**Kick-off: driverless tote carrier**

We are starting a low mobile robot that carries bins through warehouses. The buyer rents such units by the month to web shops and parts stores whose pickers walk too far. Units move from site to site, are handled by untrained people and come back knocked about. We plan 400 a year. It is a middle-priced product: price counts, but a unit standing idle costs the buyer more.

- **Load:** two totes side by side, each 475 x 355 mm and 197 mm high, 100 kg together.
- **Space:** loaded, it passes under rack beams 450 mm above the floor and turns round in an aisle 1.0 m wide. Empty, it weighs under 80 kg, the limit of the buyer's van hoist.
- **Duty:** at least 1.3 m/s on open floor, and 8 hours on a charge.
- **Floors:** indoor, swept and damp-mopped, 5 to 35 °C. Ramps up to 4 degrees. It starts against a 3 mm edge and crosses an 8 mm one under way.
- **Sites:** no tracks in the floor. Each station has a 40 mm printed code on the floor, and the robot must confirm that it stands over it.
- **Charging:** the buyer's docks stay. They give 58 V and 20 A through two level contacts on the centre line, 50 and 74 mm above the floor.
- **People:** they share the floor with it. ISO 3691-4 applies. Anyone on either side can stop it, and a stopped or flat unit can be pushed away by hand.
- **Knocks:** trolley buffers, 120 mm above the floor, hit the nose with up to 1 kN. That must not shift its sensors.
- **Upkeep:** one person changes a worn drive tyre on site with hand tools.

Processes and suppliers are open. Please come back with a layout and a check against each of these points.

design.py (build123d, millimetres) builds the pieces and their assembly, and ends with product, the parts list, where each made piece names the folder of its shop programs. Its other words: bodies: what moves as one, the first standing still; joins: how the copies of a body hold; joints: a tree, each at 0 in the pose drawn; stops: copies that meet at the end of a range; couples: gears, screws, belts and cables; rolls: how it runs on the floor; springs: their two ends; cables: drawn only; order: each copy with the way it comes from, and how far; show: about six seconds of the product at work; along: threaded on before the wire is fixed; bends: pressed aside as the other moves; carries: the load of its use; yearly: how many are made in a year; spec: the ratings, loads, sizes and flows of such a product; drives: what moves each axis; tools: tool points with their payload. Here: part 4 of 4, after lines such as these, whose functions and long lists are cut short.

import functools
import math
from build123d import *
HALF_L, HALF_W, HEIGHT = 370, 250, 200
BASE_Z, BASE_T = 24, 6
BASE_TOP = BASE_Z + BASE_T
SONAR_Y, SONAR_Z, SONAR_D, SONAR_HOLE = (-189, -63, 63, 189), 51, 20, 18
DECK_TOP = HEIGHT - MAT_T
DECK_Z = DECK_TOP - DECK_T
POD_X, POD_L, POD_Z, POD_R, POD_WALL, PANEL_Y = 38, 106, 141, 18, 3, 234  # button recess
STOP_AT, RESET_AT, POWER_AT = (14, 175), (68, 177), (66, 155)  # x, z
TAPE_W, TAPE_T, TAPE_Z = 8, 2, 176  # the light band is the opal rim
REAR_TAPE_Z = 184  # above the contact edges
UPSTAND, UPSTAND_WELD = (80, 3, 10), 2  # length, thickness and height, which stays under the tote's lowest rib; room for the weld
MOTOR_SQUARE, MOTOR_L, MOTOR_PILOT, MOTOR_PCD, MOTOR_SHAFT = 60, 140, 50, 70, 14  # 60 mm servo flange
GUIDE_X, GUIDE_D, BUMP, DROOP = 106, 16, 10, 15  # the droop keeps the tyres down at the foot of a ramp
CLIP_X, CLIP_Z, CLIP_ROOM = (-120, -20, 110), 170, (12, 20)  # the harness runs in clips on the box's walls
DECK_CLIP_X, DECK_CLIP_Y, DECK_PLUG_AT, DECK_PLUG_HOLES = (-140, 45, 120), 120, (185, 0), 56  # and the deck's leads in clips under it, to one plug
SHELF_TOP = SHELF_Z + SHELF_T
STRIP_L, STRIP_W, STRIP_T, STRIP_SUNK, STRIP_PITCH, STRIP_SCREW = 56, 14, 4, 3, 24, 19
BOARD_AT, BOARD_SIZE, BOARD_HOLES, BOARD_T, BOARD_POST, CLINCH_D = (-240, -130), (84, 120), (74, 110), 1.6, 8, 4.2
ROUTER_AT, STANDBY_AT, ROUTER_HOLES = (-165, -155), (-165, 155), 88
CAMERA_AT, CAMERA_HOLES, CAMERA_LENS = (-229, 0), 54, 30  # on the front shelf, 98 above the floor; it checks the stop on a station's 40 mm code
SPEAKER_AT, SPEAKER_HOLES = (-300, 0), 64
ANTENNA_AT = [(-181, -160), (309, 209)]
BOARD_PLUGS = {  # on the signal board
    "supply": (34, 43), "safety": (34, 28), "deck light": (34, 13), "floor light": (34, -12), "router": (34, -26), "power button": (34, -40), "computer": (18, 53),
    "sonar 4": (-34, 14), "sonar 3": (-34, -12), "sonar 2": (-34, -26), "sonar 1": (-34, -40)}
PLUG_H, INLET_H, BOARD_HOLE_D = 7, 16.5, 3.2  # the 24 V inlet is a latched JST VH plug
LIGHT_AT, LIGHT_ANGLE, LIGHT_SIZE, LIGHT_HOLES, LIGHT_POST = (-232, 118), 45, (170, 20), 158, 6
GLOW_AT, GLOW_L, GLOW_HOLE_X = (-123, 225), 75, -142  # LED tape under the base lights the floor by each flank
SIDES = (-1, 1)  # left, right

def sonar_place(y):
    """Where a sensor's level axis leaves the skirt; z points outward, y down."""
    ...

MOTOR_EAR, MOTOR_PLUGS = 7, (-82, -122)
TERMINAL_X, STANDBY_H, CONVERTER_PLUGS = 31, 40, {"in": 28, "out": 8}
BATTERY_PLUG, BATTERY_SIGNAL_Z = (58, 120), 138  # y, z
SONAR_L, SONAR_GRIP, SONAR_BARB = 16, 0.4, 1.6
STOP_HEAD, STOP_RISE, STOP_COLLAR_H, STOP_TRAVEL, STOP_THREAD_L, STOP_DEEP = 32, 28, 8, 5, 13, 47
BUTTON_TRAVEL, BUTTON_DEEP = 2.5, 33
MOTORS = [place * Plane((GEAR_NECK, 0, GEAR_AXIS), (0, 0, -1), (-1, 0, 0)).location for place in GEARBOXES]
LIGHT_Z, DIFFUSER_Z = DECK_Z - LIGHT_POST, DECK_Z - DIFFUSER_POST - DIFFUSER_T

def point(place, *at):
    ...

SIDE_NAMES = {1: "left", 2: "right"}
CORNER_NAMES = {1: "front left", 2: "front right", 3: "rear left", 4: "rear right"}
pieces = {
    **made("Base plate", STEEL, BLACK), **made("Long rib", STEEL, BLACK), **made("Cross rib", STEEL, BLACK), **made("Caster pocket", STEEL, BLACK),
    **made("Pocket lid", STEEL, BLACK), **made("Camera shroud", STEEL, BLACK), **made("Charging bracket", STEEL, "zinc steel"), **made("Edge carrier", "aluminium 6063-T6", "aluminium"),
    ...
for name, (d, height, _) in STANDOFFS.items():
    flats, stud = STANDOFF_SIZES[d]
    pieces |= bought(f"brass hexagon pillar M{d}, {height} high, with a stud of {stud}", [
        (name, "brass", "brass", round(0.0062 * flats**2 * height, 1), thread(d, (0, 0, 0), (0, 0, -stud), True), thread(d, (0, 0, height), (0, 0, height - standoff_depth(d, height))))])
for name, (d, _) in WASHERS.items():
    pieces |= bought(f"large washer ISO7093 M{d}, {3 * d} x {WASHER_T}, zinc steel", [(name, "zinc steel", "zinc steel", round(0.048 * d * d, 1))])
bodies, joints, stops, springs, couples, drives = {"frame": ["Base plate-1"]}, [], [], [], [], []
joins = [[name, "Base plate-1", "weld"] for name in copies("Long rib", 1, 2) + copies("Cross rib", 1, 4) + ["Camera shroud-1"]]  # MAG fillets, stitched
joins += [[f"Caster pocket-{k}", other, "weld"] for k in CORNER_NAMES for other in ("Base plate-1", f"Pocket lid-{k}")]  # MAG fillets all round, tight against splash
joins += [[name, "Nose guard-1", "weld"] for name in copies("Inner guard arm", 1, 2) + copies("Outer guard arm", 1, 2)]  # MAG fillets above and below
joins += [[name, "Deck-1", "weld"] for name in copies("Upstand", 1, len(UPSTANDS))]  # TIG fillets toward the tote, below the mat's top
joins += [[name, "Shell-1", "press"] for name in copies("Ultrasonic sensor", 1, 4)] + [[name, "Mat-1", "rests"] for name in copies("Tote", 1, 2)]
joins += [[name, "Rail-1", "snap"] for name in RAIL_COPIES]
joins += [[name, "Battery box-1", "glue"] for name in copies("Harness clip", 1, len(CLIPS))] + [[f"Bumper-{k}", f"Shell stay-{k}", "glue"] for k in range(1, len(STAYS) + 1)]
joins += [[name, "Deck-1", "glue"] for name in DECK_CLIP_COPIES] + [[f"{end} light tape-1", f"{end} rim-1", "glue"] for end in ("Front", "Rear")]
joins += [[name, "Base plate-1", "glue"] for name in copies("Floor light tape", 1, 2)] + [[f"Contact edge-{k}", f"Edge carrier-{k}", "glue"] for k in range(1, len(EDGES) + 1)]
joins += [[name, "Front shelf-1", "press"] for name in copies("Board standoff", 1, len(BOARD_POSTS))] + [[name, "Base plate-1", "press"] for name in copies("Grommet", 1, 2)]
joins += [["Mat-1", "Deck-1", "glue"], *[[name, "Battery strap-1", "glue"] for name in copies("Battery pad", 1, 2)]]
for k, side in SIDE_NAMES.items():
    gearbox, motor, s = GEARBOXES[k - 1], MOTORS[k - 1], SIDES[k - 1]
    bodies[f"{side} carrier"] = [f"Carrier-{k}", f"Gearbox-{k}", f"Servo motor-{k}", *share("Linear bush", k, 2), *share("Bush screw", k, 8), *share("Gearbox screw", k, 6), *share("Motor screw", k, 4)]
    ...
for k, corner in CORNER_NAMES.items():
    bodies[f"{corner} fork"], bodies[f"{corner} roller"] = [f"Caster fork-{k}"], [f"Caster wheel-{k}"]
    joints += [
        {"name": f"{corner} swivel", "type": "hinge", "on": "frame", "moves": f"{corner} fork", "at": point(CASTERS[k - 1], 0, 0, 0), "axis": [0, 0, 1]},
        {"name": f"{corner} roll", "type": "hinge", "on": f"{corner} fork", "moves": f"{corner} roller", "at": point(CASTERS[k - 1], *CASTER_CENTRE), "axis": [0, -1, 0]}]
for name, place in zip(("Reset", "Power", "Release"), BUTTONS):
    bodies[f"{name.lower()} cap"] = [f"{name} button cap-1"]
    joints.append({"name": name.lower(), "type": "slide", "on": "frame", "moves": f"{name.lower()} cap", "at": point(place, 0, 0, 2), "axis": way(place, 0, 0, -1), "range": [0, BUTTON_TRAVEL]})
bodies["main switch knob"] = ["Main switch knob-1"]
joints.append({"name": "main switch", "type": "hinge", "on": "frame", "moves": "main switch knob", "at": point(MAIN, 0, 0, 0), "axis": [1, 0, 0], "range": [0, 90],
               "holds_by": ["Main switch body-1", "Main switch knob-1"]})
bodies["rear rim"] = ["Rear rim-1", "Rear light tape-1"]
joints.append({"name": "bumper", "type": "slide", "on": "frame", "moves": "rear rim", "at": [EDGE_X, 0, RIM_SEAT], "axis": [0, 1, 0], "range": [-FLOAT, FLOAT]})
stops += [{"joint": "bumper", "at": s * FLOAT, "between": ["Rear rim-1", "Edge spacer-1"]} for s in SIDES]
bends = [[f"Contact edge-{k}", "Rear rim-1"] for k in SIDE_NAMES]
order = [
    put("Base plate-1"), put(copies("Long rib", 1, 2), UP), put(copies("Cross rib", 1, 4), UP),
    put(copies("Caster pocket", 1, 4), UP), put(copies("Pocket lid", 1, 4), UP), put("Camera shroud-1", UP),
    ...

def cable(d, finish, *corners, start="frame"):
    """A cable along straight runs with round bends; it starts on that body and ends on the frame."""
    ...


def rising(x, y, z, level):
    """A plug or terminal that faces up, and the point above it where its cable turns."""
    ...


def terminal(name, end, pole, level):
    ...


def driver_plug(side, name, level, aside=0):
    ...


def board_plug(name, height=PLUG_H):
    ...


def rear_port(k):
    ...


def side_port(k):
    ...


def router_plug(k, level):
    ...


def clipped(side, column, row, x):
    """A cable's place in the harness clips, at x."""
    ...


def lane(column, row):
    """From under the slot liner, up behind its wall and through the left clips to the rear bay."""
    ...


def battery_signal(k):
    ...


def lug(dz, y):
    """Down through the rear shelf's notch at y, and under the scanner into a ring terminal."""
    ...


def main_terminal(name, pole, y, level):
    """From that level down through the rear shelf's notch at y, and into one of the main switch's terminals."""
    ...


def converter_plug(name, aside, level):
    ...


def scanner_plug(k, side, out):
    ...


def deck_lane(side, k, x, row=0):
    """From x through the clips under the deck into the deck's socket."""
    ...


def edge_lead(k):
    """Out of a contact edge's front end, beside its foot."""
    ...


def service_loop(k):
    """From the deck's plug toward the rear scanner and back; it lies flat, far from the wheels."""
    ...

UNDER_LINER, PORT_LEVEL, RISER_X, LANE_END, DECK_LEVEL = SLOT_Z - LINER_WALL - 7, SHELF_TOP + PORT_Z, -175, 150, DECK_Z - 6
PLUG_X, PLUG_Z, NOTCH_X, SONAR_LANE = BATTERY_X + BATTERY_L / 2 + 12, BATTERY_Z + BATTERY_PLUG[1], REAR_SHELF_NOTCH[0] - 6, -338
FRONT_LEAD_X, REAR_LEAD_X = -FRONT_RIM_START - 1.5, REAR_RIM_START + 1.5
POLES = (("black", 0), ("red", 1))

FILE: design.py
# Supply rails and loads
#   48 V, 32 A: battery > main switch > breaker > contactor > both servo drivers (2 x 10 A rated, 2 x 26 A for seconds), both poles, 6 and 4 mm2.
#   48 V, 3.15 A: breaker > first fuse terminal > converter, 1 mm2.
#   Charging, 58 V 20 A: two strips > contact posts > the battery's switched charge port; the strips are dead off the dock.
#   24 V, 5 A, of which 4.2 A are used at most, from the converter; it stays on when the contactor is open.
#     1 A through the second fuse terminal: each driver's 24 V plug, for its logic and encoder (0.15 A); the standby battery's charger (0.1 A);
#     and, through the brake relay's two contacts, both brakes (0.3 A each), each on a lead of its own. The drivers have no part in the brakes' circuit.
#     3.2 A through the signal board's 10 A inlet, with a fuse each for the computer with camera and speaker (1.3 A), the safety controller with both coils and both scanners (1.1 A),
#     the router (0.2 A) and the lights (0.6 A: two boards and four tapes).
#   5 V, 0.5 A: the signal board's regulator > its controller, the buzzer and four ultrasonic sensors. The floor camera and the speaker hang on the computer.
#   24 V standby, 0.6 A: standby battery > third contact of each stop button, in series > release button > the brakes' side of the brake relay.
#     So a flat or switched-off robot can be pushed, but only while the button is held; letting go, or either stop button, closes the brakes.
#   The power button switches the battery on and off; before it goes off, a contact of the battery warns the signal board, which shuts the computer down.
#   Each motor: its driver's motor plug. Each encoder: its driver's encoder plug. CAN: computer > right driver > left driver > safety controller > battery.
# Stop circuit
#   Into the safety controller: two stop buttons (2 NC each), reset, the release button's second contact, both scanners' outputs, the four contact edges,
#   each encoder's signal from its driver's safety plug, and the mirror contacts of contactor and brake relay; a welded contact bars the next start.
#   Out of it: each driver's quick stop and torque off, the coils of contactor and brake relay, and the scanners' field choice.
#   A scanner, a contact edge or the release button gives a stop of category 1: the motors brake at 1 m/s2, and the controller watches the ramp.
#   On a contact edge the drives first take out the turn, at the same rate, and then brake straight; the controller watches that too.
#   At standstill it takes the torque off and drops the brake relay. A stop button does the same and then drops the contactor; a missed ramp drops both at once.
#   Computer, drivers' logic and encoders stay on throughout. At the dock the rear field leaves out the dock's own outline.
# Speeds and fields
#   Every field is long enough for the worst case, so that load, slope and skid need not be sensed: 172 kg down 5 degrees (147 N, less 17 N of rolling drag),
#   with both tyres sliding at a friction of 0.4 (236 N). That leaves 0.6 m/s2. To the braking come 0.12 s of response, 0.1 m of scanner tolerance and 0.15 m for a foot.
#     speed that trips the monitor, m/s     0.3    0.6    1.0    1.3    1.55
#     needed in the worst case, m           0.36   0.62   1.20   1.81   2.44
#     field, from the shell, m              0.45   0.75   1.4    2.0    2.7
#   It runs at 1.5 m/s forward, where it stops in 1.3 m with its tyres gripping, at 0.5 m/s on the map's ramps, and under 0.3 m/s backward.
# Turns
#   The scanners do not see a wedge beside each rear flank, but their views meet beyond it, so nobody gets into it unseen.
#   The turning field reaches 1.4 m from the middle, or to a wall whose outline it watches, and so shuts both wedges in.
#   The controller allows TURN_RATE only after 0.5 m of forward travel with that field clear, and only while it stays clear.
#   Every other turn, on the spot or under way, and so also after a start or a trip, is held under CREEP_RATE.
#   At that rate a touch on a rear flank or corner, on the shell or the rim, stops the turn within the bumper's travel.
#   A rear tote's corner stands out up to 19 mm beyond the shell's, and a touch on it is not felt. Buzzer and lights announce a turn on the spot.
# All leads of the deck are fixed in its clips and end in one socket. The plug's lead has a loop of 250 mm, so that it is drawn with the deck's rear end lifted.
cables = [
    *[cable(5, colour, (PLUG_X, BATTERY_PLUG[0] + 16 * pole - 8, PLUG_Z), (165, BATTERY_PLUG[0] + 16 * pole - 8, PLUG_Z), *main_terminal("in", pole, 17 * pole, PLUG_Z)) for colour, pole in POLES],
    *[cable(5, colour, *terminal("breaker", 1, pole, 112), *main_terminal("out", pole, 8 + 17 * pole, 112)) for colour, pole in POLES],
    *[cable(4.5, colour, *terminal("breaker", -1, pole, 112 + 8 * pole), *terminal("contactor", -1, pole + 1, 112 + 8 * pole)[::-1]) for colour, pole in POLES],
    *[cable(4.5, colour, *terminal("contactor", 1, pole + 1, 169 + 5 * pole), *driver_plug(s, "supply", 169 + 5 * pole, 8 * pole - 4)[::-1]) for s in SIDES for colour, pole in POLES],
    cable(2.5, "red", *terminal("breaker", -1, 1, 102), *terminal("fuse", -1, 0, 102)[::-1]),
    cable(2.5, "red", *terminal("fuse", 1, 0, 144), (246, 60, 144), (246, -66, 144), (288, -66, 144), (298, -100, 158), *converter_plug("in", -5, 158)[::-1]),
    cable(2.5, "black", *terminal("breaker", -1, 0, 147), (246, 30, 147), (246, -66, 147), (290, -66, 147), (301, -100, 161), *converter_plug("in", 2, 161)[::-1]),
    cable(4, "red", *board_plug("supply", INLET_H), (RISER_X - 10, BOARD_AT[1] + BOARD_PLUGS["supply"][1], 155), clipped(-1, 0, 0, RISER_X + 5),
          clipped(-1, 0, 0, LANE_END), (240, -68, 157), (286, -68, 157), (292, -110, 166), *converter_plug("out", -7, 166)[::-1]),
    cable(2.5, "red", *converter_plug("out", -2, 169), (296, -110, 169), (288, -66, 151), *terminal("drive fuse", 1, 0, 151)[::-1]),
    cable(2.5, "red", *terminal("drive fuse", -1, 0, 146), (242, -80, 146), (242, -110, 164), *driver_plug(-1, "24 V", 164, -5)[::-1]),
    cable(2.5, "black", *converter_plug("out", 2, 164), *driver_plug(-1, "24 V", 164, -2)[::-1]),
    cable(2.5, "red", *terminal("drive fuse", -1, 0, 144), (205, -72, 144), *terminal("brake relay", 1, 0, 144)[::-1]),
    cable(2.5, "black", *converter_plug("out", 6, 172), (298, -110, 172), (290, -63, 154), *terminal("brake relay", 1, 1, 154)[::-1]),
    cable(3, "yellow", *terminal("safety", 1, 3, 136), *terminal("brake relay", 1, 2, 136)[::-1]),
    cable(4, "red", *driver_plug(-1, "24 V", 174, 4), (279, -160, 174), (279, 160, 174), *driver_plug(1, "24 V", 174, 4)[::-1]),
    cable(4, "red", *rising(STANDBY_AT[0] + 11, STANDBY_AT[1] - 22, BASE_TOP + STANDBY_H + 3, 125), clipped(1, 1, 0, -150), clipped(1, 1, 0, LANE_END), (190, 84, 163), (243, 90, 163),
          (243, 160, 166), *driver_plug(1, "24 V", 166, -4)[::-1]),
    cable(3, "red", *rising(STANDBY_AT[0] + 15, STANDBY_AT[1] - 22, BASE_TOP + STANDBY_H + 3, 125), clipped(1, 1, 2, -146), clipped(1, 1, 2, LANE_END), (164, 70, 166), (164, -64, 166),
          *service_loop(4)[::-1]),
    cable(3, "red", *service_loop(3), *terminal("brake relay", -1, 1, 165)[::-1]),
    *[cable(5, colour, (PLUG_X, 16 * pole - 8 - BATTERY_PLUG[0], PLUG_Z), (170, 16 * pole - 8 - BATTERY_PLUG[0], PLUG_Z), *lug((pole - 0.5) * STRIP_PITCH, 8 * pole - 47)) for colour, pole in POLES],
    cable(4, "yellow", *board_plug("safety"), *lane(1, 0), *terminal("safety", -1, 0, 163)[::-1]),
    cable(3, "yellow", *terminal("safety", 1, 4, 128), *terminal("contactor", 1, 0, 128)[::-1]),
    cable(4.5, "yellow", *scanner_plug(1, -1, 18), (-236, -74, UNDER_LINER), *lane(0, 3), *terminal("safety", -1, 1, 177)[::-1]),
    cable(4.5, "yellow", *scanner_plug(2, 1, 14), (254, -28, 160), *terminal("safety", 1, 0, 160)[::-1]),
    cable(3.5, "green", *scanner_plug(1, 1, 18), *side_port(1)[::-1]),
    cable(3.5, "green", *scanner_plug(2, -1, 14), (254, 28, 168), (190, 78, 168), clipped(1, 0, 1, LANE_END), clipped(1, 0, 1, -145), (-160, 150, 135), *rear_port(4)[::-1]),
    cable(5, "yellow", *service_loop(0), *terminal("safety", -1, 2, DECK_Z - 9)[::-1]),
    cable(3, "grey", *service_loop(1), (PLUG_X + 24, -BATTERY_PLUG[0], 174), *battery_signal(0)),
    cable(3, "blue", *board_plug("deck light"), *lane(0, 2), *service_loop(2)[::-1]),
    cable(3, "grey", *board_plug("power button"), *lane(0, 1), (PLUG_X + 14, -85, CLIP_Z), *battery_signal(-1)),
    cable(3, "yellow", (RESET_AT[0], BUTTON_DEEP - PANEL_Y, RESET_AT[1]), (RESET_AT[0], -180, RESET_AT[1]), *deck_lane(-1, 2, RESET_AT[0])),
    cable(3, "grey", (POWER_AT[0], BUTTON_DEEP - PANEL_Y, POWER_AT[1]), (POWER_AT[0], -185, POWER_AT[1]), (POWER_AT[0] + 10, -155, DECK_LEVEL), *deck_lane(-1, 3, POWER_AT[0] + 10)),
    cable(3, "red", (RESET_AT[0], PANEL_Y - BUTTON_DEEP, RESET_AT[1]), (RESET_AT[0], 180, RESET_AT[1]), *deck_lane(1, 2, RESET_AT[0], 1)),
    cable(2.5, "blue", (FRONT_LEAD_X, HALF_W - 7, TAPE_Z + 3), (FRONT_LEAD_X, 200, TAPE_Z + 3), *deck_lane(1, 2, FRONT_LEAD_X)),
    cable(2.5, "blue", (REAR_LEAD_X, HALF_W - 9, REAR_TAPE_Z), (REAR_LEAD_X, 215, 175), (REAR_LEAD_X + 35, 185, 175), (REAR_LEAD_X, 150, DECK_LEVEL),  # its bight follows the bumper
          *deck_lane(1, 3, REAR_LEAD_X), start="rear rim"),
    *[cable(2.5, "blue", *board_plug("floor light"), *route, (GLOW_HOLE_X, s * GLOW_AT[1], 120), (GLOW_HOLE_X, s * GLOW_AT[1], BASE_Z)) for s, route in (
        (-1, [(GLOW_HOLE_X, -142, UNDER_LINER)]), (1, [(-180, -120, 132), (-180, 100, 132), (GLOW_HOLE_X, 112, 132)]))],
    cable(4, "blue", *board_plug("computer"), (-255, -50, UNDER_LINER), (-255, 36, UNDER_LINER), *side_port(0)[::-1]),
    cable(3.5, "black", (CAMERA_AT[0] + 24, 0, SHELF_TOP + 28), (-187, 0, SHELF_TOP + 28), (-187, 50, PORT_LEVEL), (-172, 70, PORT_LEVEL), *rear_port(0)[::-1]),
    cable(3.5, "green", *router_plug(2, 128), (-176, -106, 128), (-176, 60, 128), (-170, 80, 128), *rear_port(1)[::-1]),
    cable(3, "red", *board_plug("router"), *router_plug(3, UNDER_LINER)[::-1]),
    cable(2.5, "black", (ANTENNA_AT[0][0] + 8, ANTENNA_AT[0][1], SHELF_TOP + 2.5), (-162, ANTENNA_AT[0][1], SHELF_TOP + 2.5), (-162, ANTENNA_AT[0][1], 80), *router_plug(0, 80)[::-1]),
    cable(2.5, "black", *router_plug(1, 80), (-160, -120, 80), (-160, -120, UNDER_LINER), *lane(1, 1), (240, 66, 163), (292, 68, 163), (292, 100, SHELF_TOP + 2.5), (ANTENNA_AT[1][0], 130, SHELF_TOP + 2.5),
          (ANTENNA_AT[1][0], ANTENNA_AT[1][1] - 8, SHELF_TOP + 2.5)),
    cable(3, "grey", *rising(*SPEAKER_AT, BASE_TOP + 24, 70), (-285, 69, 70), (-180, 69, 70), (-172, 100, 82), (-162, 135, 92), (-162, 135, PORT_LEVEL), rear_port(2)[0]),
    cable(4, "violet", *rear_port(3), (-150, 125, PORT_LEVEL + 4), clipped(1, 0, 3, -150), clipped(1, 0, 3, LANE_END), (190, 88, 185), (245, 95, 185), *driver_plug(1, "CAN", 185, -4)[::-1]),
    cable(4, "violet", *driver_plug(1, "CAN", 168, 4), (277, 140, 168), (277, -140, 168), *driver_plug(-1, "CAN", 168, 4)[::-1]),
    cable(4, "violet", *driver_plug(-1, "CAN", 186, -4), (245, -75, 186), (190, -60, 160), *terminal("safety", -1, 3, 150)[::-1]),
    cable(4, "violet", *terminal("safety", -1, 4, CLIP_Z), (PLUG_X + 24, -45, CLIP_Z), *battery_signal(1)),
]
for (k, side), s in zip(SIDE_NAMES.items(), SIDES):
    for plug, name, d, colour, level in ((0, "motor", 6.5, "orange", 174), (1, "encoder", 5, "green", 181)):  # the loops give slack for the suspension
        x, y, z = point(MOTORS[k - 1], MOTOR_SQUARE / 2 + 5, s * 9, MOTOR_PLUGS[plug])
        cables.append(cable(d, colour, *rising(x, y, z, level), (240, y, level), *driver_plug(s, name, level)[::-1], start=f"{side} carrier"))
    x, y, z = point(MOTORS[k - 1], MOTOR_SQUARE / 2 + 5, s * 9, MOTOR_PLUGS[0] + 6)
    cables += [
        cable(3.5, "orange", *rising(x, y, z, 170), *terminal("brake relay", -1, s + 1, 170)[::-1], start=f"{side} carrier"),
        cable(3, "yellow", *edge_lead(k), (97, s * 195, 170), (97, s * 160, DECK_LEVEL - 4.5), *deck_lane(s, 3, 97, 1)),
        cable(3, "yellow", *edge_lead(k + 2), (160, s * 176, SHELF_TOP), (240, s * 176, SHELF_TOP), (240, s * 100, SHELF_TOP), (242, s * 80, 130), *terminal("safety", 1, k, 130)[::-1]),
        cable(4.5, "yellow", (STOP_AT[0], s * (PANEL_Y - STOP_DEEP), STOP_AT[1]), (STOP_AT[0], s * 165, STOP_AT[1]), *deck_lane(s, 1, STOP_AT[0])),
        cable(4.5, "yellow", *terminal("safety", 1, k, 164), (252, s * 75, 164), (252, s * 125, 164), *driver_plug(s, "safety", 168)[::-1]),
        cable(2.5, "blue", (LIGHT_AT[0] + 6, s * (LIGHT_AT[1] - 6), LIGHT_Z - 3.4), *deck_lane(s, 0, DECK_CLIP_X[0] - 30))]
for k, y in enumerate(SONAR_Y, 1):
    back, turn = (point(sonar_place(y).location, 0, 0, z) for z in (-SONAR_L, -8 - SONAR_L))
    level, rise = 66 + 3 * k, -96 - 12 * (5 - k)
    cables.append(cable(2.5, "grey", back, turn, (*turn[:2], level), (SONAR_LANE, turn[1] + math.copysign(16, rise - y), level), (SONAR_LANE, rise, level), (SONAR_LANE, rise, UNDER_LINER),
                        *board_plug(f"sonar {k}")[::-1]))

PAYLOAD = 100  # kg

product = {
    "name": "Tote-carrying mobile robot",
    "yearly": 400,
    "pieces": pieces, "bodies": bodies, "joins": joins, "joints": joints, "stops": stops, "bends": bends, "springs": springs, "couples": couples, "drives": drives,
    "tools": [{"on": "Mat-1", "at": [0, 0, HEIGHT], "payload_kg": PAYLOAD}],
    "rolls": {"along": [-1, 0, 0], "wheels": [[f"{side} wheel", f"Tread-{k}"] for k, side in SIDE_NAMES.items()] + [[f"{corner} roll", f"Caster wheel-{k}"] for k, corner in CORNER_NAMES.items()]},
    "carries": [{"on": ["Mat-1"], "newtons": PAYLOAD * 9.81}],
    "cables": cables, "order": order,
    "show": [
        {"light": True, "seconds": 0.4},
        {"move": {"roll": 450, "left suspension": BUMP, "right suspension": BUMP}, "seconds": 1.2},
        {"move": {"roll": 900, "left suspension": 0, "right suspension": 0}, "seconds": 1.2},
        {"move": {"roll": 780, **{f"{corner} swivel": 180 for corner in CORNER_NAMES.values()}}, "seconds": 1},
        {"move": {"roll": 420}, "seconds": 1.8},
        {"move": {"left stop": STOP_TRAVEL}, "seconds": 0.4}],
    "spec": {"size": [2 * HALF_L, None, DECK_TOP + UPSTAND[2]], "grams": 69000, "volts": 48, "run_hours": 8},
}
